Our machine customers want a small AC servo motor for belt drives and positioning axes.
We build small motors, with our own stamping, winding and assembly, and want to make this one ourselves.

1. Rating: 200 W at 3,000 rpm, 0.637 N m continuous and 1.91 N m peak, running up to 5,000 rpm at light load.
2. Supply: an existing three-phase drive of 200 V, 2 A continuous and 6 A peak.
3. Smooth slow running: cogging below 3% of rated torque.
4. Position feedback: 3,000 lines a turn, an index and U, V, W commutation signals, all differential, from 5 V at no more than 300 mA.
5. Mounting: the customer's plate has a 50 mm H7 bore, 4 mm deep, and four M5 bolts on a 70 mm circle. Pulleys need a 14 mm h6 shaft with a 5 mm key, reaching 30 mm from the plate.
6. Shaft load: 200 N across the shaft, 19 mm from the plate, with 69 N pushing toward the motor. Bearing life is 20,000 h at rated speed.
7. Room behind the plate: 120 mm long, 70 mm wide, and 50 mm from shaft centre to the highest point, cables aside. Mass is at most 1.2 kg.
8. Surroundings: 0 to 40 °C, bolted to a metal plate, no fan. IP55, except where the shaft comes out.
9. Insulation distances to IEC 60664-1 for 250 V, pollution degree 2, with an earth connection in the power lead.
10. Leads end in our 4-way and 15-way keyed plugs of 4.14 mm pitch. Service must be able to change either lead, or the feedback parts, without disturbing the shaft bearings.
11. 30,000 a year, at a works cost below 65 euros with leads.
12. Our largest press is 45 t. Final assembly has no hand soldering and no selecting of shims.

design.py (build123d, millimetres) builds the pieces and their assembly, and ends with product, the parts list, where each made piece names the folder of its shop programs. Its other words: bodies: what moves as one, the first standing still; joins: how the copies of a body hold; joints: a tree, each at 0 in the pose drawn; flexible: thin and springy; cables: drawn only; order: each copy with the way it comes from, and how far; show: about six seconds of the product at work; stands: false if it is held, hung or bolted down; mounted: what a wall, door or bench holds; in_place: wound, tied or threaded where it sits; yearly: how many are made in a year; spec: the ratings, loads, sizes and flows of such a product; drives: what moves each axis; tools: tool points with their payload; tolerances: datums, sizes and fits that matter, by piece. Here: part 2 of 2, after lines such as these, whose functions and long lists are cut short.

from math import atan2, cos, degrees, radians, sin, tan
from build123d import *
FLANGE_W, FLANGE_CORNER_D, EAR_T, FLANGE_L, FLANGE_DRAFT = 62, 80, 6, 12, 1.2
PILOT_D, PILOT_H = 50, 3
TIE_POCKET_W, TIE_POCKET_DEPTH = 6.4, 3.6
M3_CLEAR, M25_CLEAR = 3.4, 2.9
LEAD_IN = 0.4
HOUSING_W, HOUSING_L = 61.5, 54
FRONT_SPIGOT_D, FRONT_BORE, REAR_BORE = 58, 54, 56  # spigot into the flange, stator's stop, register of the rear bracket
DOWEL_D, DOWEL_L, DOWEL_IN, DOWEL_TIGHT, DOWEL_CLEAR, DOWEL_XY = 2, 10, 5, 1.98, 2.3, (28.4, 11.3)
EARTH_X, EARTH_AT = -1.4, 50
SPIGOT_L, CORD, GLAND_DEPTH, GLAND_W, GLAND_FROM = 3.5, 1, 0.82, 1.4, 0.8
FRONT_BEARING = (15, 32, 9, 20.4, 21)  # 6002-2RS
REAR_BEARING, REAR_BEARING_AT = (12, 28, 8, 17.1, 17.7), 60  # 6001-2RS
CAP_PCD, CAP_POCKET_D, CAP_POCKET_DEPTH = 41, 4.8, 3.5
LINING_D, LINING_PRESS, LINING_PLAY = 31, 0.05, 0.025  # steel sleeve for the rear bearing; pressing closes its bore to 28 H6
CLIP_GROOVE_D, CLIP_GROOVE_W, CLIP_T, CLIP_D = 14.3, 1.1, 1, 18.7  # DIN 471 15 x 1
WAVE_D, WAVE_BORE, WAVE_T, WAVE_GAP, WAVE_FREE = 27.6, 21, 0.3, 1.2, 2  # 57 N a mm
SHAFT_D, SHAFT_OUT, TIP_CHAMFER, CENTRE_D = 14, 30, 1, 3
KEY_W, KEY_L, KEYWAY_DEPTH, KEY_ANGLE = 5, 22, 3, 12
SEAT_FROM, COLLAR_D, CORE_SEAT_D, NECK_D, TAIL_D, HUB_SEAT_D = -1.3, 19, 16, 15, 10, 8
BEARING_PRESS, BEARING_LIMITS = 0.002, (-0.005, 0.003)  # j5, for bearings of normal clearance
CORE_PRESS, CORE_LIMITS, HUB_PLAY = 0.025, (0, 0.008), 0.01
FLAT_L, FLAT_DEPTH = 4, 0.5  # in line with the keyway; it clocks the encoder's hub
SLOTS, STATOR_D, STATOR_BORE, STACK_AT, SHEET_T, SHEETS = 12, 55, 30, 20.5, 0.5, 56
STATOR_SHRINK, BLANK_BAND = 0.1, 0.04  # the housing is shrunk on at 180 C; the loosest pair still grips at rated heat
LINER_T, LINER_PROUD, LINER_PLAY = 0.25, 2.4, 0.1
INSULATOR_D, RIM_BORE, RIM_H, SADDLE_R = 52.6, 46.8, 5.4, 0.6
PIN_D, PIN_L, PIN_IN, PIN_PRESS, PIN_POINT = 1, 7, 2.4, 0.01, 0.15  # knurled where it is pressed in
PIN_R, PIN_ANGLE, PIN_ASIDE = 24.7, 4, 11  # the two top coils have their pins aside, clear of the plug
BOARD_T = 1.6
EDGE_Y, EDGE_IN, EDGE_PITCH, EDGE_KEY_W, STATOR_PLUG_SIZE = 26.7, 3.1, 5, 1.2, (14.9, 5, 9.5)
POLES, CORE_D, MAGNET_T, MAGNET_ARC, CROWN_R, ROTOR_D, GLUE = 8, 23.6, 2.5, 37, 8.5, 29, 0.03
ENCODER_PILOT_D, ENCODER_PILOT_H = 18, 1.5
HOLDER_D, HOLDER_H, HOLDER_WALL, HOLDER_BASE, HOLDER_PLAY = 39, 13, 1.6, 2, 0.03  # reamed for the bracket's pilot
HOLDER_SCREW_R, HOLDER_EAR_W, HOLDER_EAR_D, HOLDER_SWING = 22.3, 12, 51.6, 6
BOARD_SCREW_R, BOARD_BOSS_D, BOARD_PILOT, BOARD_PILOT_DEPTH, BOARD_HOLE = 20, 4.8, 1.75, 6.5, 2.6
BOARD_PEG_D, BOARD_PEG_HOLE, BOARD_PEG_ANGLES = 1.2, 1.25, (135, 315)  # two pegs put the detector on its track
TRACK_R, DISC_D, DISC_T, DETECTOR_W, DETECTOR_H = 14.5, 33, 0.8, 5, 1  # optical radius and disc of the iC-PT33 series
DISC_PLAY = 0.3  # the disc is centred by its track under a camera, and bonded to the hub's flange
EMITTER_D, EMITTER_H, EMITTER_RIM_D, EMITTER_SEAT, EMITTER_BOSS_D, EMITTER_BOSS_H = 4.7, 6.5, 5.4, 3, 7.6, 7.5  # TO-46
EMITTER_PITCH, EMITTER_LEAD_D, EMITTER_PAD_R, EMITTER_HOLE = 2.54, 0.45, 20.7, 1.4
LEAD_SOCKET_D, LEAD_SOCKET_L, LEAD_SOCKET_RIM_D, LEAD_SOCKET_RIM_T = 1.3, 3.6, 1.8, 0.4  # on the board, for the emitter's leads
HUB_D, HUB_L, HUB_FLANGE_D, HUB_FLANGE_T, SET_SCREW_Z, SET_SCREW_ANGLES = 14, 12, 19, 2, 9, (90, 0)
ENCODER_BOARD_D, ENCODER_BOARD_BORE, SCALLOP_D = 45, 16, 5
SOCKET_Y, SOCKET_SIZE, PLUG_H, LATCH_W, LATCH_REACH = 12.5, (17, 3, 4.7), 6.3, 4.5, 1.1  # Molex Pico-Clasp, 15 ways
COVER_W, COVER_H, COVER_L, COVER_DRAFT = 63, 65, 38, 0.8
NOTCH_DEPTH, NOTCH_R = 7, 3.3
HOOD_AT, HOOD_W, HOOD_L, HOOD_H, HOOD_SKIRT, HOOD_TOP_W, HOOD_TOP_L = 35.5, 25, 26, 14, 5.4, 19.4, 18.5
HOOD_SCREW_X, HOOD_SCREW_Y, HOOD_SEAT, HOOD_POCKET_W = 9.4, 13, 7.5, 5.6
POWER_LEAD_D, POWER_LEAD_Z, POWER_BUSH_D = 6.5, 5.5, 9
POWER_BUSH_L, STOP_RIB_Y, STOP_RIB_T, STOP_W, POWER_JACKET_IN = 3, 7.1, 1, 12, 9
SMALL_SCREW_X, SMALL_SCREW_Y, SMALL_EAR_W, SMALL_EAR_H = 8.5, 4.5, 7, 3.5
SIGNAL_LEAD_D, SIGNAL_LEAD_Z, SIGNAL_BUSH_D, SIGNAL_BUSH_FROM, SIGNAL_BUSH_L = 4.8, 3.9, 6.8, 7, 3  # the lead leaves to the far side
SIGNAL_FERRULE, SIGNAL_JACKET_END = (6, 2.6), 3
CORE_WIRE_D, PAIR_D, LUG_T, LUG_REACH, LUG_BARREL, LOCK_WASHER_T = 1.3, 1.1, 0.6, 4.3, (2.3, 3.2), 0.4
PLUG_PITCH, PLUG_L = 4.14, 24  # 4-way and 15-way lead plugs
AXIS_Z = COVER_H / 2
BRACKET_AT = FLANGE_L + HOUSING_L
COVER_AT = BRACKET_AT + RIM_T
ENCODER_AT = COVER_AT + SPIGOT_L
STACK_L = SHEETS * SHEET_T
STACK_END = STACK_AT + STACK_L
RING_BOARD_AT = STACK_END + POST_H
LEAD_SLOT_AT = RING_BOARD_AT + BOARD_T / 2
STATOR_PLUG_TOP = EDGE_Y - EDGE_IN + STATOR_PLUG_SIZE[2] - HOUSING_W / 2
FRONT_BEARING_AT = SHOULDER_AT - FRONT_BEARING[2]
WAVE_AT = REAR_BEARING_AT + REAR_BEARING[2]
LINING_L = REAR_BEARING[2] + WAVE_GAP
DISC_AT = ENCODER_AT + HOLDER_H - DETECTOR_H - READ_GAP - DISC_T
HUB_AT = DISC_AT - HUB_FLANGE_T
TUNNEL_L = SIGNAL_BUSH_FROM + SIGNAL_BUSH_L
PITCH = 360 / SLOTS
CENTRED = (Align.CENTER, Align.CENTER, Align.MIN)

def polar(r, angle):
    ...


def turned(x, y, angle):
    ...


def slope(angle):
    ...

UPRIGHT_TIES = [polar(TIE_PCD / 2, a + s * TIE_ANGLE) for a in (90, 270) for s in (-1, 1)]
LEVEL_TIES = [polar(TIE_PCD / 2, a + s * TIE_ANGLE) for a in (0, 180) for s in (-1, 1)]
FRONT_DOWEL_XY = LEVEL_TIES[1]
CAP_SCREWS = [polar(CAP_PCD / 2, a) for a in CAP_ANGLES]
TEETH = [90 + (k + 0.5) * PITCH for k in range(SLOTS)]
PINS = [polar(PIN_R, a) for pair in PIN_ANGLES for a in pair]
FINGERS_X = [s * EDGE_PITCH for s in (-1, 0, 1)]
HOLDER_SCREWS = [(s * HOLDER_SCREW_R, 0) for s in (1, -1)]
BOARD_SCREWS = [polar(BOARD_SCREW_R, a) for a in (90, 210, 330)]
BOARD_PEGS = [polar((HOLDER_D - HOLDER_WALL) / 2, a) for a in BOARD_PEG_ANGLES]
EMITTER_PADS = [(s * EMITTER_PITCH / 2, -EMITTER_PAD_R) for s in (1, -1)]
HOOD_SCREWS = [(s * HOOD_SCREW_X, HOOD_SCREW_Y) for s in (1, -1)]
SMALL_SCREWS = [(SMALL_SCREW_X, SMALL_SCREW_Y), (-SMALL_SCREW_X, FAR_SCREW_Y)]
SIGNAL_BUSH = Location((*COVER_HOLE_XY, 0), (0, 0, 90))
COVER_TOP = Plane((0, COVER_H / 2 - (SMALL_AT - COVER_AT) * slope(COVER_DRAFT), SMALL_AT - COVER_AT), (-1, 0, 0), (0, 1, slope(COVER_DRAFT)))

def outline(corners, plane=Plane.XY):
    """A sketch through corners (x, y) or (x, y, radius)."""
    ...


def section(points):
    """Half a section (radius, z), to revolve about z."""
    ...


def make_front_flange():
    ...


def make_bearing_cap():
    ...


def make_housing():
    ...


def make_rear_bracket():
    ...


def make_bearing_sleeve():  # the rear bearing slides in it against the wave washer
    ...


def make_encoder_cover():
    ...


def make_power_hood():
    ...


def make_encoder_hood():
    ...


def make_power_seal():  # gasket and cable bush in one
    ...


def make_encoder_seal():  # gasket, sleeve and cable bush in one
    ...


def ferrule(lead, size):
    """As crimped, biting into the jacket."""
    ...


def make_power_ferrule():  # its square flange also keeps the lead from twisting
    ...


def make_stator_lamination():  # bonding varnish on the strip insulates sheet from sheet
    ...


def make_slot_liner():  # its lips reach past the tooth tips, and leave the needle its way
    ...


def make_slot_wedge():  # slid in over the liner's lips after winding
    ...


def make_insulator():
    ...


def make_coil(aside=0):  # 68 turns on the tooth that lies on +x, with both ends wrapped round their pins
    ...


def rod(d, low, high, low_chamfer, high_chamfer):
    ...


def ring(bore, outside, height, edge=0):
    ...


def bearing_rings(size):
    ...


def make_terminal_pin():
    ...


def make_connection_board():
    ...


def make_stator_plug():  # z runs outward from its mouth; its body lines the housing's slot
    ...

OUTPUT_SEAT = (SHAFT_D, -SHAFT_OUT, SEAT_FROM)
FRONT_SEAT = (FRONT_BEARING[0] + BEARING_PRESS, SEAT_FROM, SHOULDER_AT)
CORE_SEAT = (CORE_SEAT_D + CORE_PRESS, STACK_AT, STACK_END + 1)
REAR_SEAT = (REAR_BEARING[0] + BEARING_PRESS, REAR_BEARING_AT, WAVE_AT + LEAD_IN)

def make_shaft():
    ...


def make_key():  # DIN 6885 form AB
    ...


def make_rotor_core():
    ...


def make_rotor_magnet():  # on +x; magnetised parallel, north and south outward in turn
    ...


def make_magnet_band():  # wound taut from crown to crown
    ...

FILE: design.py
def make_encoder_holder(bore=ENCODER_PILOT_D + HOLDER_PLAY):
    outer, inner, lean = HOLDER_D / 2, HOLDER_D / 2 - HOLDER_WALL, HOLDER_H * slope(0.6)
    with BuildPart() as holder:
        # Base on the bracket's pilot, and the dust ring round the disc
        pilot = bore / 2
        revolve(section([(pilot, 0), (outer, 0), (outer - lean, HOLDER_H), (inner + lean, HOLDER_H), (inner, HOLDER_BASE), (pilot, HOLDER_BASE)]), Axis.Z)
        # Ears, slotted to turn the U track onto the winding
        with BuildSketch():
            Rectangle(HOLDER_EAR_D + 1, HOLDER_EAR_W)
            Circle(HOLDER_EAR_D / 2, mode=Mode.INTERSECT)
            Circle(inner, mode=Mode.SUBTRACT)
            for angle in (0, 180):
                SlotCenterPoint(polar(HOLDER_SCREW_R, angle), turned(HOLDER_SCREW_R, HOLDER_SCREW_R * slope(HOLDER_SWING / 2), angle), M25_CLEAR, mode=Mode.SUBTRACT)
        extrude(amount=HOLDER_BASE)
        # Bosses for the board, cored from below
        with Locations(*BOARD_SCREWS):
            Cone(BOARD_BOSS_D / 2 + lean, BOARD_BOSS_D / 2, HOLDER_H, align=CENTRED)
            Cone(1.4, 1.3, HOLDER_H - BOARD_PILOT_DEPTH - 1.5, align=CENTRED, mode=Mode.SUBTRACT)
            with Locations((0, 0, HOLDER_H)):
                Hole(BOARD_PILOT / 2, BOARD_PILOT_DEPTH)
        with Locations(*BOARD_PEGS):
            add(rod(BOARD_PEG_D, HOLDER_H, HOLDER_H + BOARD_T, 0, 0.3))
        # Seat of the emitter, tied to the ring, with a channel for its leads
        with Locations((0, -TRACK_R)):
            Cone(EMITTER_BOSS_D / 2, EMITTER_BOSS_D / 2 - lean, EMITTER_BOSS_H, align=CENTRED)
        with BuildSketch():
            with Locations((0, -inner + 1)):
                Rectangle(6, 3)
        extrude(amount=EMITTER_BOSS_H - 1, taper=1)
        with Locations((0, -TRACK_R)):
            Hole(EMITTER_D / 2 + 0.1)
            Cylinder(EMITTER_RIM_D / 2 + 0.1, EMITTER_SEAT, align=CENTRED, mode=Mode.SUBTRACT)
        with Locations((0, -inner)):
            Box(EMITTER_PITCH + 1.2, 2 * (inner - TRACK_R), HOLDER_BASE - 0.5, align=CENTRED, mode=Mode.SUBTRACT)
    return holder.part


def make_encoder_hub():
    bore, r, rim = HUB_SEAT_D / 2, HUB_D / 2, HUB_FLANGE_D / 2
    with BuildPart() as hub:
        revolve(section([(bore + 0.3, 0), (rim, 0), (rim, HUB_FLANGE_T), (r, HUB_FLANGE_T), (r, HUB_L - LEAD_IN), (r - LEAD_IN, HUB_L), (bore, HUB_L), (bore, 0.3)]), Axis.Z)
        for angle in SET_SCREW_ANGLES:
            with BuildSketch(Plane((0, 0, SET_SCREW_Z), z_dir=polar(1, angle))):
                Circle(3 / 2)
            extrude(amount=HUB_D, mode=Mode.SUBTRACT)
    return hub.part


def make_code_disc():
    return ring(HUB_D + DISC_PLAY, DISC_D, DISC_T)


def make_emitter():  # in the holder's frame; its leads are formed round the dust ring to the board
    r, foot = EMITTER_D / 2, 0.8
    with BuildPart() as emitter:
        with Locations((0, -TRACK_R, EMITTER_SEAT - 0.5)):
            Cylinder(EMITTER_RIM_D / 2, 0.5, align=CENTRED)
            Cylinder(r, EMITTER_H, align=CENTRED)
        fillet(emitter.edges().sort_by(Axis.Z)[-1], r - 0.5)
        for x, y in EMITTER_PADS:
            with BuildLine() as lead:
                FilletPolyline((x, -TRACK_R, EMITTER_SEAT), (x, -TRACK_R, foot), (x, y, foot), (x, y, HOLDER_H + BOARD_T + 0.8), radius=0.6)
            with BuildSketch(Plane.XY.offset(EMITTER_SEAT)):
                with Locations((x, -TRACK_R)):
                    Circle(EMITTER_LEAD_D / 2)
            sweep(path=lead.wire())
    return emitter.part


def make_emitter_socket():  # z runs rearward from its mouth; its far end is closed against solder
    bore, r, rim, floor = EMITTER_LEAD_D / 2 + 0.02, LEAD_SOCKET_D / 2, LEAD_SOCKET_RIM_D / 2, LEAD_SOCKET_L - 0.4
    with BuildPart() as socket:
        revolve(section([(bore + 0.3, 0), (rim, 0), (rim, LEAD_SOCKET_RIM_T), (r, LEAD_SOCKET_RIM_T), (r, LEAD_SOCKET_L), (0, LEAD_SOCKET_L), (0, floor), (bore, floor), (bore, 0.3)]), Axis.Z)
    return socket.part


def make_detector():
    with BuildPart() as detector:
        Box(DETECTOR_W, DETECTOR_W, DETECTOR_H - 0.1, align=CENTRED)
        Box(DETECTOR_W - 2, DETECTOR_W - 1, DETECTOR_H, align=CENTRED)
    return detector.part


def make_encoder_board():
    with BuildPart() as board:
        with BuildSketch():
            Circle(ENCODER_BOARD_D / 2)
            for places, d in (([(0, 0)], ENCODER_BOARD_BORE), (HOLDER_SCREWS, SCALLOP_D), (BOARD_SCREWS, BOARD_HOLE), (BOARD_PEGS, BOARD_PEG_HOLE), (EMITTER_PADS, EMITTER_HOLE)):
                with Locations(*places):
                    Circle(d / 2, mode=Mode.SUBTRACT)
        extrude(amount=BOARD_T)
    return board.part


def board_plug_tongue(play):
    """The section in which the board's plug and socket mate, keyed by two side ribs."""
    length, width, _ = SOCKET_SIZE
    with BuildSketch(Plane.XY.offset(1)) as tongue:
        Rectangle(length - 2 + play, width - 1 + play)
        with Locations((0, 0.5)):
            Rectangle(length - 1 + play, 0.6 + play)
    return tongue.sketch


def make_board_socket():
    _, width, height = SOCKET_SIZE
    with BuildPart() as socket:
        Box(*SOCKET_SIZE, align=CENTRED)
        extrude(board_plug_tongue(0), height, mode=Mode.SUBTRACT)
        # Catch for the plug's latch
        extrude(outline([(-width / 2, height - 1.6), (-width / 2 - 0.5, height - 1.6), (-width / 2 - 0.5, height - 1.2), (-width / 2, height - 0.2)], Plane.YZ), LATCH_W / 2, both=True)
    return socket.part


def make_board_plug():
    length, width, height = SOCKET_SIZE
    with BuildPart() as plug:
        extrude(board_plug_tongue(-0.04), height - 1)
        with Locations((0, 0, height)):
            Box(length, width, PLUG_H - height, align=CENTRED)
        latch = [(0, PLUG_H), (LATCH_REACH, PLUG_H), (LATCH_REACH, height - 2.8), (0.6, height - 2.8), (0.15, height - 2), (0.15, height - 1.65), (0.6, height - 1.65),
                 (0.6, PLUG_H - 0.6), (0, PLUG_H - 0.6)]
        extrude(outline([(-width / 2 - out, z) for out, z in latch], Plane.YZ), LATCH_W / 2, both=True)
    return plug.part


def lead_plug(columns, rows, lead):
    """A keyed plug from its cable's end at z = 0: boot, body, latch and a silo for each contact."""
    width, height = columns * PLUG_PITCH + 1.5, rows * PLUG_PITCH + 1.5
    with BuildPart() as plug:
        Cone(lead / 2 + 0.8, lead / 2 + 1.4, 6, align=CENTRED)
        with BuildSketch(Plane.XY.offset(6)):
            RectangleRounded(width, height, 0.8)
        extrude(amount=PLUG_L - 14)
        with BuildSketch(Plane.XY.offset(PLUG_L - 8)):
            with GridLocations(PLUG_PITCH, PLUG_PITCH, columns, rows):
                Circle(1.8)
            with Locations(((columns - 1) * PLUG_PITCH / 2, (rows - 1) * PLUG_PITCH / 2)):
                Rectangle(3.7, 3.7)
            with GridLocations(PLUG_PITCH, PLUG_PITCH, columns, rows):
                Circle(1.1, mode=Mode.SUBTRACT)
        extrude(amount=8)
        top = height / 2
        extrude(outline([(top, 12), (top + 1.5, 12), (top + 1.5, 8), (top + 2.5, 8), (top + 2.5, 21), (top + 0.8, 22), (top + 0.5, 20), (top + 1.5, 20),
                         (top + 1.5, 14), (top, 14)], Plane.YZ), 2, both=True)
    return plug.part


def make_power_plug():
    return lead_plug(2, 2, POWER_LEAD_D)


def make_encoder_plug():
    return lead_plug(5, 3, SIGNAL_LEAD_D)


def make_earth_lug():  # a flag terminal, its barrel open to the rear
    d, length = LUG_BARREL
    with BuildPart() as lug:
        with BuildSketch():
            Circle(2.8)
            with Locations((0, -length / 2)):
                Rectangle(LUG_REACH, length - 1, align=(Align.MIN, Align.CENTER))
            Circle(1.6, mode=Mode.SUBTRACT)
        extrude(amount=LUG_T)
        with Locations(Location((LUG_REACH, 0, d / 2 - 0.05), (90, 0, 0))):
            Cylinder(d / 2, length, align=CENTRED)
            Cylinder(CORE_WIRE_D / 2, length, align=CENTRED, mode=Mode.SUBTRACT)
    return lug.part


def make_circlip():
    with BuildPart() as clip:
        with BuildSketch():
            Circle(CLIP_D / 2)
            with Locations((2, 8.5), (-2, 8.5)):
                Circle(1.5)
                Circle(0.6, mode=Mode.SUBTRACT)
            Circle(CLIP_GROOVE_D / 2, mode=Mode.SUBTRACT)
            with Locations((0, CLIP_D / 2)):
                Rectangle(1.2, CLIP_D / 2, mode=Mode.SUBTRACT)
        extrude(amount=CLIP_T)
    return clip.part


def make_wave_washer():  # three waves, at their free height
    swing = (WAVE_FREE - WAVE_T) / 2
    waves = [Edge.make_spline([Vector(*polar(d / 2, a), swing * (1 + cos(radians(3 * a)))) for a in range(0, 360, 15)], periodic=True) for d in (WAVE_BORE, WAVE_D)]
    with BuildPart() as washer:
        add(Solid.extrude(Face.make_surface_from_curves(*waves), (0, 0, WAVE_T)))
    return washer.part


def o_ring(register):
    """Stretched onto its gland's floor."""
    with BuildPart() as seal:
        Torus(register / 2 - GLAND_DEPTH + CORD / 2, CORD / 2)
    return seal.part


def hex_socket(across, top, depth):
    with BuildPart() as socket:
        with BuildSketch(Plane.XY.offset(top)):
            RegularPolygon(across / 2, 6, major_radius=False)
        extrude(amount=-depth)
    return socket.part


def cap_screw(d, length):  # ISO 4762
    head, key = {2.5: (4.5, 2), 3: (5.5, 2.5)}[d]
    with BuildPart() as screw:
        add(rod(d, -length, 0, 0.12 * d, 0))
        add(rod(head, 0, d, 0, 0.08 * d))
        add(hex_socket(key, d, 0.55 * d), mode=Mode.SUBTRACT)
    return screw.part


def pan_screw(d, length):  # ISO 7045 and ISO 7049
    head, height = {2.2: (4, 1.6), 2.5: (5, 2.1), 3: (5.6, 2.4)}[d]
    with BuildPart() as screw:
        add(rod(d, -length, 0, 0.12 * d, 0))
        revolve(section([(0, 0), (head / 2, 0), (head / 2, height, 0.55 * height), (0, height)]), Axis.Z)
        with BuildSketch(Plane.XY.offset(height)):
            Rectangle(0.5 * head, 0.12 * head)
            Rectangle(0.12 * head, 0.5 * head)
        extrude(amount=-0.6 * height, mode=Mode.SUBTRACT)
    return screw.part


def make_set_screw():  # ISO 4026 M3 x 3
    with BuildPart() as screw:
        add(rod(3, -3, 0, 0.36, 0))
        add(hex_socket(1.5, 0, 1.2), mode=Mode.SUBTRACT)
    return screw.part


# The motor lies on its side with the shaft toward -y
MOTOR = Location(Plane((0, 0, AXIS_Z), (-1, 0, 0), (0, 1, 0)))
ROTOR = MOTOR * Rot(0, 0, -KEY_ANGLE)
POWER_HOOD = Pos(0, HOOD_AT, AXIS_Z + HOUSING_W / 2)
ENCODER_HOOD = MOTOR * Pos(0, 0, COVER_AT) * COVER_TOP.location
EARTH = Pos(EARTH_X, EARTH_AT, AXIS_Z + HOUSING_W / 2)
HEAD_FORWARD = Rot(0, 180, 0)
ENCODER_BOARD_AT = ENCODER_AT + HOLDER_H
GLAND_AT = GLAND_FROM + GLAND_W / 2
FORWARD, REARWARD, UP, DOWN, LEFT, RIGHT = (0, -1, 0), (0, 1, 0), (0, 0, 1), (0, 0, -1), (-1, 0, 0), (1, 0, 0)


def at(depth, xy=(0, 0), frame=MOTOR):
    return frame * Pos(*xy, depth)


def laid(start, heading, *moves):
    """Points and headings along a cable; a move is a straight length, or a bend (toward, radius, angle)."""
    here, way = Vector(start), Vector(heading).normalized()
    points = [(here, way)]
    for move in moves:
        if not isinstance(move, tuple):
            here += way * move
            points.append((here, way))
            continue
        toward, radius, angle = move
        inward = (Vector(toward) - way * way.dot(Vector(toward))).normalized()
        centre, count = here + inward * radius, int(angle // 46) + 1
        for k in range(1, count + 1):
            c, s = polar(1, angle * k / count)
            points.append((centre + (way * s - inward * c) * radius, way * c + inward * s))
        here, way = points[-1]
    return points


def swerved(points, end):
    """A cable goes on through two equal bends to end, where it runs as before."""
    here, way = points[-1]
    run = way.dot(end - here)
    aside = end - here - way * run
    angle = 2 * degrees(atan2(aside.length, run))
    radius = run / 2 / sin(radians(angle))
    return points + laid(here, way, (aside, radius, angle), (-aside, radius, angle))[1:]


def cable(d, finish, points):
    return {"d": d, "finish": finish, "through": [["stator", [round(v, 2) for v in p], [round(v, 3) for v in w]] for p, w in points]}


def hung(points, bend, rows, run):
    """A lead that hangs plumb goes on to the floor, and along it to a plug of so many rows."""
    end = points[-1][0]
    return points + laid(end, DOWN, end.Z - bend - (rows * PLUG_PITCH + 1.5) / 2, (REARWARD, bend, 90), run)[1:]


POWER_END = (POWER_HOOD * Pos(0, POWER_JACKET_IN, POWER_LEAD_Z)).position
POWER_BEND, POWER_DROOP, SIGNAL_BEND, PAIR_BEND, CORE_BEND, CORE_LAY, EARTH_LEAN = 20, 7, 15, 4.5, 4, 1.6, 13
POWER_LEAD = hung(laid(POWER_END, FORWARD, POWER_JACKET_IN + 0.5, ((-1, 0, -slope(POWER_DROOP)), POWER_BEND, 90), (DOWN, POWER_BEND, 90 - POWER_DROOP)), POWER_BEND, 2, 12)
SIGNAL_END = (ENCODER_HOOD * SIGNAL_BUSH * Pos(0, SIGNAL_JACKET_END, SIGNAL_LEAD_Z)).position
SIGNAL_LEAD = hung(laid(SIGNAL_END, LEFT, TUNNEL_L - SIGNAL_JACKET_END, 12, (DOWN, SIGNAL_BEND, 90)), SIGNAL_BEND, 3, 18)


def phase_core(x):
    """From its way in the stator's plug, forward over the earth screw to the end of the lead's jacket."""
    start = (POWER_HOOD * Pos(x, LEAD_SLOT_AT - HOOD_AT, STATOR_PLUG_TOP)).position
    return swerved(laid(start, UP, (FORWARD, CORE_BEND, 90)), POWER_END + Vector(CORE_LAY * x / EDGE_PITCH, 0, 0 if x else -CORE_LAY))


def signal_pair(k):
    """From the end of the lead's jacket, down through the cover, past the board's edge and round to its plug."""
    rise, across = (0, 0) if k == 3 else polar(PAIR_D + 0.05, (180, 120, 240, 0, 60, 300, 0)[k])
    start, lane = SIGNAL_END + Vector(0, across, rise), AXIS_Z + ENCODER_BOARD_D / 2 + 2 + across
    end = at(ENCODER_BOARD_AT + BOARD_T + PLUG_H, (2 * (3 - k), SOCKET_Y)).position
    down = laid(start, RIGHT, (DOWN, PAIR_BEND + rise, 90), start.Z - lane - PAIR_BEND - rise - 3 * PAIR_D, (REARWARD, 3 * PAIR_D, 90))
    return down + laid((end.X, end.Y + 0.5, lane), REARWARD, (DOWN, (lane - end.Z) / 2, 180)) + [(end, Vector(FORWARD))]


# The earth core lies in a loop, so that it is the last to be strained
EARTH_CORE = swerved(laid((EARTH * Pos(LUG_REACH, 0, LOCK_WASHER_T + LUG_BARREL[0] / 2)).position, REARWARD, ((-slope(EARTH_LEAN), 0, 1), CORE_BEND, 180)), POWER_END + Vector(0, 0, CORE_LAY))

if __name__ == "__main__":
    lamination, insulator, liner, wedge = make_stator_lamination(), make_insulator(), make_slot_liner(), make_slot_wedge()
    coil, pin, magnet = make_coil(), make_terminal_pin(), make_rotor_magnet()
    dowel, rear_o_ring, set_screw = rod(DOWEL_D, 0, DOWEL_L, 0.2, 0.2), o_ring(REAR_BORE), make_set_screw()
    flange_screw, bracket_screw, cover_screw, bearing_screw = cap_screw(3, 16), cap_screw(3, 8), cap_screw(3, 40), cap_screw(2.5, 6)
    hood_screw, holder_screw, short_screw, board_screw = pan_screw(2.5, 10), pan_screw(2.5, 8), pan_screw(2.5, 6), pan_screw(2.2, 6.5)
    (front_inner, front_outer), (rear_inner, rear_outer) = bearing_rings(FRONT_BEARING), bearing_rings(REAR_BEARING)
    assembly = Compound(children=[
        at(FLANGE_L) * make_housing(),  # Housing-1
        at(0) * make_front_flange(),  # Front flange-1
        at(-PILOT_H) * make_bearing_cap(),  # Bearing cap-1
        *[at(CAP_POCKET_DEPTH - PILOT_H, xy) * HEAD_FORWARD * bearing_screw for xy in CAP_SCREWS],  # Cap screw
        *[at(TIE_POCKET_DEPTH, xy) * HEAD_FORWARD * flange_screw for xy in UPRIGHT_TIES],  # Flange screw
        at(FLANGE_L - GLAND_AT) * o_ring(FRONT_SPIGOT_D),  # Front O-ring-1
        at(FLANGE_L + DOWEL_IN - DOWEL_L, FRONT_DOWEL_XY) * dowel,  # Dowel-1
        at(BRACKET_AT - DOWEL_IN, DOWEL_XY) * dowel,  # Dowel-2
        *[at(STACK_AT + k * SHEET_T) * lamination for k in range(SHEETS)],  # Stator lamination
        at(STACK_AT) * Rot(0, 0, PITCH) * HEAD_FORWARD * insulator,  # Insulator-1
        at(STACK_END) * insulator,  # Insulator-2
        *[at(STACK_AT - LINER_PROUD) * Rot(0, 0, a + PITCH / 2) * liner for a in TEETH],  # Slot liner
        *[at(STACK_AT - LINER_PROUD) * Rot(0, 0, a + PITCH / 2) * wedge for a in TEETH],  # Slot wedge
        at(STACK_AT + STACK_L / 2) * Rot(0, 0, TEETH[0]) * make_coil(PIN_ASIDE),  # Right top coil-1
        *[at(STACK_AT + STACK_L / 2) * Rot(0, 0, a) * coil for a in TEETH[1:-1]],  # Stator coil
        at(STACK_AT + STACK_L / 2) * Rot(0, 0, TEETH[-1]) * make_coil(-PIN_ASIDE),  # Left top coil-1
        *[at(STACK_END + RIM_H - PIN_IN, xy) * pin for xy in PINS],  # Terminal pin
        at(RING_BOARD_AT) * make_connection_board(),  # Connection board-1
        ROTOR * make_shaft(),  # Shaft-1
        ROTOR * Location(Plane((0, SHAFT_D / 2 - KEYWAY_DEPTH, -SHAFT_OUT), (0, 0, 1), (0, 1, 0))) * make_key(),  # Key-1
        at(STACK_AT, frame=ROTOR) * make_rotor_core(),  # Rotor core-1
        *[at(STACK_AT, frame=ROTOR) * Rot(0, 0, (k + 0.5) * 360 / POLES) * magnet for k in range(POLES)],  # Rotor magnet
        at(STACK_AT, frame=ROTOR) * make_magnet_band(),  # Magnet band-1
        at(FRONT_BEARING_AT) * front_inner,  # Front bearing inner ring-1
        at(FRONT_BEARING_AT) * front_outer,  # Front bearing outer ring-1
        at(FRONT_BEARING_AT - CLIP_T, frame=ROTOR) * make_circlip(),  # Circlip-1
        at(REAR_BEARING_AT) * rear_inner,  # Rear bearing inner ring-1
        at(REAR_BEARING_AT) * rear_outer,  # Rear bearing outer ring-1
        at(WAVE_AT + (WAVE_GAP - WAVE_FREE) / 2) * make_wave_washer(),  # Wave washer-1
        at(BRACKET_AT) * make_rear_bracket(),  # Rear bracket-1
        at(REAR_BEARING_AT) * make_bearing_sleeve(),  # Bearing sleeve-1
        *[at(depth) * rear_o_ring for depth in (BRACKET_AT - GLAND_AT, COVER_AT + GLAND_AT)],  # Rear O-ring
        *[at(COVER_AT, xy) * bracket_screw for xy in UPRIGHT_TIES],  # Bracket screw
        at(ENCODER_AT) * make_encoder_holder(),  # Encoder holder-1
        at(ENCODER_AT) * make_emitter(),  # Emitter-1
        *[at(ENCODER_AT + HOLDER_BASE, xy) * holder_screw for xy in HOLDER_SCREWS],  # Holder screw
        at(HUB_AT, frame=ROTOR) * make_encoder_hub(),  # Encoder hub-1
        at(DISC_AT, frame=ROTOR) * make_code_disc(),  # Code disc-1
        *[at(HUB_AT + SET_SCREW_Z, frame=ROTOR) * Rot(0, 0, a) * Pos(HUB_D / 2 - sunk, 0, 0) * Rot(0, 90, 0) * set_screw for a, sunk in zip(SET_SCREW_ANGLES, (FLAT_DEPTH, 0))],  # Set screw
        at(ENCODER_BOARD_AT) * make_encoder_board(),  # Encoder board-1
        at(ENCODER_BOARD_AT, (0, -TRACK_R)) * HEAD_FORWARD * make_detector(),  # Detector-1
        *[at(ENCODER_BOARD_AT - LEAD_SOCKET_RIM_T, xy) * make_emitter_socket() for xy in EMITTER_PADS],  # Emitter socket
        at(ENCODER_BOARD_AT + BOARD_T, (0, SOCKET_Y)) * make_board_socket(),  # Board socket-1
        at(ENCODER_BOARD_AT + BOARD_T, (0, SOCKET_Y)) * make_board_plug(),  # Board plug-1
        *[at(ENCODER_BOARD_AT + BOARD_T, xy) * board_screw for xy in BOARD_SCREWS],  # Board screw
        at(COVER_AT) * make_encoder_cover(),  # Encoder cover-1
        *[at(COVER_AT + COVER_L - NOTCH_DEPTH, xy) * cover_screw for xy in LEVEL_TIES],  # Cover screw
        EARTH * ring(3.2, 6, LOCK_WASHER_T),  # Lock washer-1
        EARTH * Pos(0, 0, LOCK_WASHER_T) * make_earth_lug(),  # Earth lug-1
        EARTH * Pos(0, 0, LOCK_WASHER_T + LUG_T) * pan_screw(3, 4),  # Earth screw-1
        Pos(0, LEAD_SLOT_AT, AXIS_Z + EDGE_Y - EDGE_IN) * make_stator_plug(),  # Stator plug-1
        POWER_HOOD * Pos(0, POWER_BUSH_L + 0.1, POWER_LEAD_Z) * Rot(-90, 0, 0) * make_power_ferrule(),  # Power ferrule-1
        POWER_HOOD * make_power_seal(),  # Power seal-1
        POWER_HOOD * make_power_hood(),  # Power hood-1
        *[POWER_HOOD * Pos(x, y, HOOD_SEAT) * hood_screw for x, y in HOOD_SCREWS],  # Power hood screw
        ENCODER_HOOD * SIGNAL_BUSH * Pos(0, SIGNAL_BUSH_FROM - STOP_RIB_T - 0.2, SIGNAL_LEAD_Z) * Rot(90, 0, 0) * ferrule(SIGNAL_LEAD_D, SIGNAL_FERRULE),  # Encoder ferrule-1
        ENCODER_HOOD * make_encoder_seal(),  # Encoder seal-1
        ENCODER_HOOD * make_encoder_hood(),  # Encoder hood-1
        *[ENCODER_HOOD * Pos(x, y, SMALL_EAR_H) * short_screw for x, y in SMALL_SCREWS],  # Encoder hood screw
        Location(Plane(POWER_LEAD[-1][0], LEFT, REARWARD)) * make_power_plug(),  # Power plug-1
        Location(Plane(SIGNAL_LEAD[-1][0], LEFT, REARWARD)) * make_encoder_plug(),  # Encoder plug-1
    ])


def copies(name, count):
    return [f"{name}-{k + 1}" for k in range(count)]


def put(names, way=None, travel=0):
    step = {"put": [names] if isinstance(names, str) else names}
    return {**step, "from": list(way), "travel": travel} if way else step


def made(folder, material, finish, **more):
    return {"folder": folder, "material": material, "finish": finish, **more}


def limits(d, z, size):
    """The limits of a round seat about a piece's z axis."""
    return {"at": [d / 2, 0, z], "size": size}


def shaft_limits(seat, size):
    d, start, end = seat
    return limits(d, (start + end) / 2, size)


def radial(angle):
    """The way out from the axis at that angle on the rotor."""
    x, y = polar(1, angle - KEY_ANGLE)
    return round(-x, 5), 0, round(y, 5)


LAMINATIONS, LINERS, WEDGES = copies("Stator lamination", SHEETS), copies("Slot liner", SLOTS), copies("Slot wedge", SLOTS)
COILS = ["Right top coil-1", *copies("Stator coil", SLOTS - 2), "Left top coil-1"]
WINDING = {"bought": "enamelled copper wire 0.4 mm, grade 2, 68 turns wound on the tooth", "material": "copper", "finish": "copper", "grams": 6.4}
TERMINALS, MAGNETS = copies("Terminal pin", 2 * SLOTS), copies("Rotor magnet", POLES)
SHAFT_TIP = [0, -SHAFT_OUT, AXIS_Z]
KEY_MIDDLE = [0, KEY_L / 2 - SHAFT_OUT, AXIS_Z]

product = {
    "name": "AC servo motor, 200 W, 62 mm flange",
    "yearly": 30000,
    "pieces": {
        "Housing": made("housing", "aluminium 6063-T6", "black paint"),
        "Front flange": made("front_flange", "aluminium A380", "aluminium"),
        "Bearing cap": made("bearing_cap", "aluminium 6061-T6", "aluminium"),
        "Rear bracket": made("rear_bracket", "aluminium A380", "black paint"),
        "Bearing sleeve": made("bearing_sleeve", "mild steel S235", "steel"),
        "Encoder cover": made("encoder_cover", "aluminium A380", "black paint"),
        "Stator lamination": made("stator_lamination", "electrical steel M400-50A", "steel"),  # EN 10106, fully annealed, bought with its coat of bonding varnish
        "Insulator": made("insulator", "PBT-GF30 V0", "black plastic"),
        "Terminal pin": made("terminal_pin", "brass C260", "tin"),
        "Connection board": made("connection_board", "FR4", "green plastic"),
        "Shaft": made("shaft", "steel C45", "steel"),
        "Rotor core": made("rotor_core", "sintered steel", "steel"),
        "Encoder holder": made("encoder_holder", "PBT-GF30", "black plastic"),
        "Encoder hub": made("encoder_hub", "free-cutting steel 11SMnPb30", "blackened steel"),  # steel grows with heat nearly as the glass does
        "Encoder board": made("encoder_board", "FR4", "green plastic"),
        "Power hood": made("power_hood", "PA6-GF30 V0", "black plastic"),
        "Encoder hood": made("encoder_hood", "PA6-GF30", "black plastic"),
        "Power seal": made("power_seal", "rubber NBR", "black rubber"),
        "Encoder seal": made("encoder_seal", "rubber NBR", "black rubber"),
        "Stator coil": WINDING,
        "Right top coil": WINDING,
        "Left top coil": WINDING,
        "Slot liner": {"bought": "pre-formed slot liner, polyester film 0.25, class B, 32.8 long", "material": "PET", "finish": "white plastic", "grams": 0.3},
        "Slot wedge": {"bought": "formed slot wedge, polyester film 0.25, class B, 32.8 long", "material": "PET", "finish": "white plastic", "grams": 0.06},
        "Rotor magnet": {"bought": "NdFeB crowned arc magnet N42SH, R11.8 inside, R8.5 outside, 2.5 x 28, 37 degrees, magnetised parallel", "material": "NdFeB", "finish": "nickel", "grams": 4.1},
        "Magnet band": {"bought": "glass fibre and epoxy banding tape 0.15 mm", "material": "glass fibre", "finish": "#c9b77a plastic", "grams": 0.7},
        "Front bearing inner ring": {"bought": "BEARING 6002"},
        "Front bearing outer ring": {"bought": "BEARING 6002"},
        "Rear bearing inner ring": {"bought": "BEARING 6001"},
        "Rear bearing outer ring": {"bought": "BEARING 6001"},
        "Key": {"bought": "parallel key DIN 6885 C 5 x 5 x 22", "material": "steel C45", "finish": "steel", "grams": 4.1},

        "Circlip": {"bought": "circlip DIN 471 15 x 1", "material": "spring steel", "finish": "blackened steel", "grams": 0.7, "flexible": True},
        "Wave washer": {"bought": "bearing preload wave washer 21 x 27.6 x 0.3, 45 N", "material": "spring steel", "finish": "blackened steel", "grams": 0.6, "flexible": True},
        "Front O-ring": {"bought": "ORING 56x1", "material": "rubber NBR"},
        "Rear O-ring": {"bought": "ORING 54x1", "material": "rubber NBR"},
        "Dowel": {"bought": "ISO2338 2x10"},
        # The machine screws, but for the earth screw, go in with threadlocker; no join is listed for it
        "Flange screw": {"bought": "ISO4762 M3x16", "finish": "blackened steel"},
        "Cap screw": {"bought": "ISO4762 M2.5x6", "finish": "blackened steel"},
        "Bracket screw": {"bought": "ISO4762 M3x8", "finish": "blackened steel"},
        "Cover screw": {"bought": "ISO4762 M3x40", "finish": "blackened steel"},
        "Holder screw": {"bought": "ISO7045 M2.5x8"},
        "Power hood screw": {"bought": "ISO7045 M2.5x10"},
        "Encoder hood screw": {"bought": "ISO7045 M2.5x6", "finish": "blackened steel"},
        "Earth screw": {"bought": "ISO7045 M3x4"},
        "Board screw": {"bought": "TAPPING 2.2x6.5"},
        "Set screw": {"bought": "ISO4026 M3x3"},
        "Lock washer": {"bought": "serrated lock washer DIN 6798 A 3.2", "material": "spring steel", "finish": "zinc steel", "grams": 0.06},
        "Earth lug": {"bought": "crimp flag ring terminal M3, 0.5 mm2", "material": "copper", "finish": "tin", "grams": 0.18},
        "Code disc": {"bought": "glass code disc 33 x 14.3 x 0.8, 3000 lines at R14.5, index and 8-pole UVW tracks", "material": "glass", "finish": "clear", "grams": 1.4},
        "Emitter": {"bought": "collimated infrared LED 850 nm, TO-46, 20 mA, 125 C, leads formed", "material": "steel", "finish": "nickel", "grams": 0.4},
        "Detector": {"bought": "six-track phased-array photodetector iC-PT3330H, 5 V, 120 C, QFN-32 5 x 5", "material": "epoxy", "finish": "black plastic", "grams": 0.07},
        "Emitter socket": {"bought": "closed pin socket with spring contact for 0.45 leads, 1.3 x 3.6, 125 C", "material": "brass", "finish": "tin", "grams": 0.04},
        "Board socket": {"bought": "Molex Pico-Clasp socket 501331-1507, 15 ways, 105 C", "material": "PA6", "finish": "#e8e0c8 plastic", "grams": 0.25},
        "Board plug": {"bought": "Molex Pico-Clasp latching plug 501939-1500, 15 ways, 105 C", "material": "PBT", "finish": "white plastic", "grams": 0.2},
        "Stator plug": {"bought": "keyed board-edge plug RAST 2.5 Power, 3 ways, 5 pitch, 250 V 6 A, 130 C", "material": "PA6", "finish": "#e8e0c8 plastic", "grams": 1.1},
        "Power ferrule": {"bought": "flanged crimp ferrule for a 6.5 cable", "material": "brass", "finish": "nickel", "grams": 0.8},
        "Encoder ferrule": {"bought": "crimp ferrule for a 4.8 cable", "material": "brass", "finish": "nickel", "grams": 0.27},
        "Power plug": {"bought": "keyed lead plug, 4 ways, 4.14 pitch, 600 V 9 A", "material": "PA6", "finish": "white plastic", "grams": 2.5},
        "Encoder plug": {"bought": "keyed lead plug, 15 ways, 4.14 pitch", "material": "PA6", "finish": "white plastic", "grams": 7},
    },
    "bodies": {
        "stator": ["Housing-1"],
        "rotor": ["Shaft-1", "Key-1", "Rotor core-1", *MAGNETS, "Magnet band-1", "Front bearing inner ring-1", "Rear bearing inner ring-1", "Circlip-1",
                  "Encoder hub-1", "Code disc-1", *copies("Set screw", 2)],
    },
    "joins": [
        # The stack is bonded and shrunk into the housing; impregnating resin sets the winding
        *[[a, b, "glue"] for a, b in zip(LAMINATIONS, LAMINATIONS[1:])],
        *[[sheet, "Housing-1", "press"] for sheet in LAMINATIONS],
        ["Insulator-1", LAMINATIONS[0], "glue"],
        ["Insulator-2", LAMINATIONS[-1], "glue"],
        *[[liner, coil, "glue"] for liner, coil in zip(LINERS, COILS)],
        *[[wedge, liner, "glue"] for wedge, liner in zip(WEDGES, LINERS)],
        *[[coil, "Insulator-2", "tie"] for coil in COILS],
        *[[pin, "Insulator-2", "press"] for pin in TERMINALS],
        *[[pin, COILS[k // 2], "solder"] for k, pin in enumerate(TERMINALS)],
        *[[pin, "Connection board-1", "solder"] for pin in TERMINALS],
        ["Bearing sleeve-1", "Rear bracket-1", "press"],
        *[[dowel, "Housing-1", "press"] for dowel in copies("Dowel", 2)],
        *[[piece, "Shaft-1", "press"] for piece in ("Key-1", "Rotor core-1", "Front bearing inner ring-1", "Rear bearing inner ring-1")],
        *[[magnet, "Rotor core-1", "glue"] for magnet in MAGNETS],
        *[["Magnet band-1", magnet, "glue"] for magnet in MAGNETS],
        ["Code disc-1", "Encoder hub-1", "glue"],
        ["Emitter-1", "Encoder holder-1", "glue"],
        *[[piece, "Encoder board-1", "solder"] for piece in ("Detector-1", "Board socket-1", *copies("Emitter socket", 2))],
        ["Board plug-1", "Board socket-1", "snap"],
    ],
    # Stack, rotor core and bearing sleeve are held by their fits alone; pilot and output are those of the frame size
    "tolerances": {
        "Stator lamination": {"features": [limits(STATOR_D + STATOR_SHRINK, SHEET_T / 2, [-BLANK_BAND, BLANK_BAND])]},
        "Housing": {"features": [limits(STATOR_D, STACK_AT + STACK_L / 2 - FLANGE_L, "JS6")]},
        "Rear bracket": {"features": [limits(LINING_D, REAR_BEARING_AT + LINING_L / 2 - BRACKET_AT, "JS6")]},
        "Front flange": {"features": [limits(PILOT_D, -PILOT_H / 2, "h7")]},
        "Shaft": {"features": [shaft_limits(OUTPUT_SEAT, "h6"), shaft_limits(CORE_SEAT, list(CORE_LIMITS)),
                               *[shaft_limits(seat, list(BEARING_LIMITS)) for seat in (FRONT_SEAT, REAR_SEAT)]]},
    },
    "joints": [{"name": "shaft", "type": "hinge", "on": "stator", "moves": "rotor", "at": [0, 0, AXIS_Z], "axis": list(FORWARD)}],
    "drives": [{"joint": "shaft", "by": ["Stator coil-1", "Rotor magnet-1"], "rated": 0.637, "peak": 1.91, "speed": 5000 * 6, "brake": False}],
    "tools": [{"on": "Shaft-1", "at": KEY_MIDDLE, "payload_kg": 20}],  # the rating is 200 N across the shaft and 20 times the rotor's inertia
    # Rails, both from the drive in its cabinet, which has the fuses, the overload trip and the stop circuit:
    #   200 V three-phase, 1.6 A rated, 4.9 A peak: power plug, 4 x 0.5 mm2 lead, stator plug, connection board, four coils in series a phase, star point
    #   earth: fourth core of the power lead, ring lug, housing
    #   5 V, 0.25 A with the lines terminated: encoder plug, screened lead of seven pairs, encoder board (emitter, detector, two RS-422 drivers of 125 C grade)
    #   A, B, Z, U, V and W go back to the drive on six of the pairs. There is no brake, fan or thermal sensor.
    "cables": [
        cable(POWER_LEAD_D, "black rubber", POWER_LEAD),
        *[cable(CORE_WIRE_D, f"{colour} plastic", phase_core(-x)) for colour, x in zip(("red", "white", "black"), FINGERS_X)],
        cable(CORE_WIRE_D, "green plastic", EARTH_CORE),
        cable(SIGNAL_LEAD_D, "black rubber", SIGNAL_LEAD),
        *[cable(PAIR_D, f"{colour} plastic", signal_pair(k)) for k, colour in enumerate(("blue", "green", "yellow", "red", "brown", "grey", "white"))],
    ],
    "order": [
        put("Housing-1"),
        {"group": "wound stator", "steps": [
            put(LAMINATIONS[0]),
            *[put(sheet, REARWARD, 5) for sheet in LAMINATIONS[1:]],
            put(LINERS, REARWARD, 40),
            put("Insulator-1", FORWARD, 10),
            put("Insulator-2", REARWARD, 10),
            put(TERMINALS, REARWARD, 10),
            {"put": COILS, "in_place": "wound"},
            put(WEDGES, FORWARD, 40),
            put("Connection board-1", REARWARD, 10)]},
        # The shrinking fixture takes the stack by a slot's mouth and the housing by its top, which puts the board's fingers under the slot
        put("@wound stator", REARWARD, 60),
        put("Dowel-1", FORWARD, 10),
        put("Dowel-2", REARWARD, 10),
        put("Front O-ring-1", FORWARD, 10),
        {"group": "rear end", "steps": [
            put("Rear bracket-1"),
            put("Bearing sleeve-1", FORWARD, 15),
            put("Rear O-ring-1", FORWARD, 10),
            put("Rear O-ring-2", REARWARD, 10),
            put("Wave washer-1", FORWARD, 15)]},
        put("@rear end", REARWARD, 15),
        put(copies("Bracket screw", 4), REARWARD, 15),
        {"group": "front end", "steps": [put("Front flange-1"), put(["Front bearing inner ring-1", "Front bearing outer ring-1"], FORWARD, 20)]},
        {"group": "rotor and flange", "steps": [
            put("Shaft-1"),
            put("Rotor core-1", REARWARD, 75),
            *[put(magnet, radial((k + 0.5) * 360 / POLES), 10) for k, magnet in enumerate(MAGNETS)],
            {"put": ["Magnet band-1"], "in_place": "wound"},
            put(["Rear bearing inner ring-1", "Rear bearing outer ring-1"], REARWARD, 35),
            put("@front end", FORWARD, 50),  # pressed by the inner ring
            put("Circlip-1", FORWARD, 35),
            put("Bearing cap-1", FORWARD, 35),
            put(copies("Cap screw", 3), FORWARD, 20)]},
        put("@rotor and flange", FORWARD, 85),
        put(copies("Flange screw", 4), FORWARD, 25),
        {"group": "holder", "steps": [put("Encoder holder-1"), put("Emitter-1", FORWARD, 20)]},
        put("@holder", REARWARD, 25),
        put(copies("Holder screw", 2), REARWARD, 25),
        {"group": "disc", "steps": [
            put("Encoder hub-1"),
            put("Code disc-1", REARWARD, 15)]},
        # The hub stops on the shaft's shoulder, and its first screw finds the flat; turning the holder then trims the commutation
        put("@disc", REARWARD, 15),
        *[put(f"Set screw-{k + 1}", radial(a), 8) for k, a in enumerate(SET_SCREW_ANGLES)],
        {"group": "board", "steps": [put("Encoder board-1"), put("Detector-1", FORWARD, 5), put(copies("Emitter socket", 2), FORWARD, 5), put("Board socket-1", REARWARD, 5)]},
        put("@board", REARWARD, 15),
        put(copies("Board screw", 3), REARWARD, 15),
        # Both leads come as tested harnesses, with seal, ferrule and plugs on. The board's plug is passed through the cover's hole first
        put("Board plug-1", REARWARD, 10),
        put("Encoder cover-1", REARWARD, 40),
        put(copies("Cover screw", 4), REARWARD, 50),
        put("Encoder seal-1", UP, 10),
        put("Encoder ferrule-1", UP, 10),
        put("Encoder hood-1", UP, 15),
        put(copies("Encoder hood screw", 2), (0, slope(COVER_DRAFT), 1), 15),
        put(["Stator plug-1", "Power seal-1"], UP, 15),
        put("Power ferrule-1", UP, 15),
        put("Lock washer-1", UP, 15),
        put("Earth lug-1", UP, 15),
        put("Earth screw-1", UP, 15),
        put("Power hood-1", UP, 15),
        put(copies("Power hood screw", 2), UP, 20),
        put(["Power plug-1", "Encoder plug-1"], UP, 30),
        put("Key-1", radial(90), 10),
    ],
    "show": [
        {"move": {"shaft": 180}, "seconds": 0.9},
        {"move": {"shaft": -180}, "seconds": 1.3},
        {"move": {"shaft": 1080}, "seconds": 2.6, "steady": True},
        {"move": {"shaft": 720}, "seconds": 1.2},
    ],
    "stands": False,
    "mounted": ["Front flange-1"],
    "spec": {
        "grams": 1080,
        "volts": 200,  # three-phase from the drive, not from the mains
        "watts": 200,  # at the shaft; about 35 more are lost as heat
        "ip": 55,  # the shaft's passage is excepted
        "mates": [["Front flange-1", "PCD 70"]],
        "loads": [
            {"on": "Shaft-1", "newtons": 200, "way": list(DOWN), "at": KEY_MIDDLE},
            {"on": "Shaft-1", "newtons": 69, "way": list(REARWARD), "at": SHAFT_TIP},
            {"joint": "shaft", "newton_metres": 1.91},
        ],
    },
}
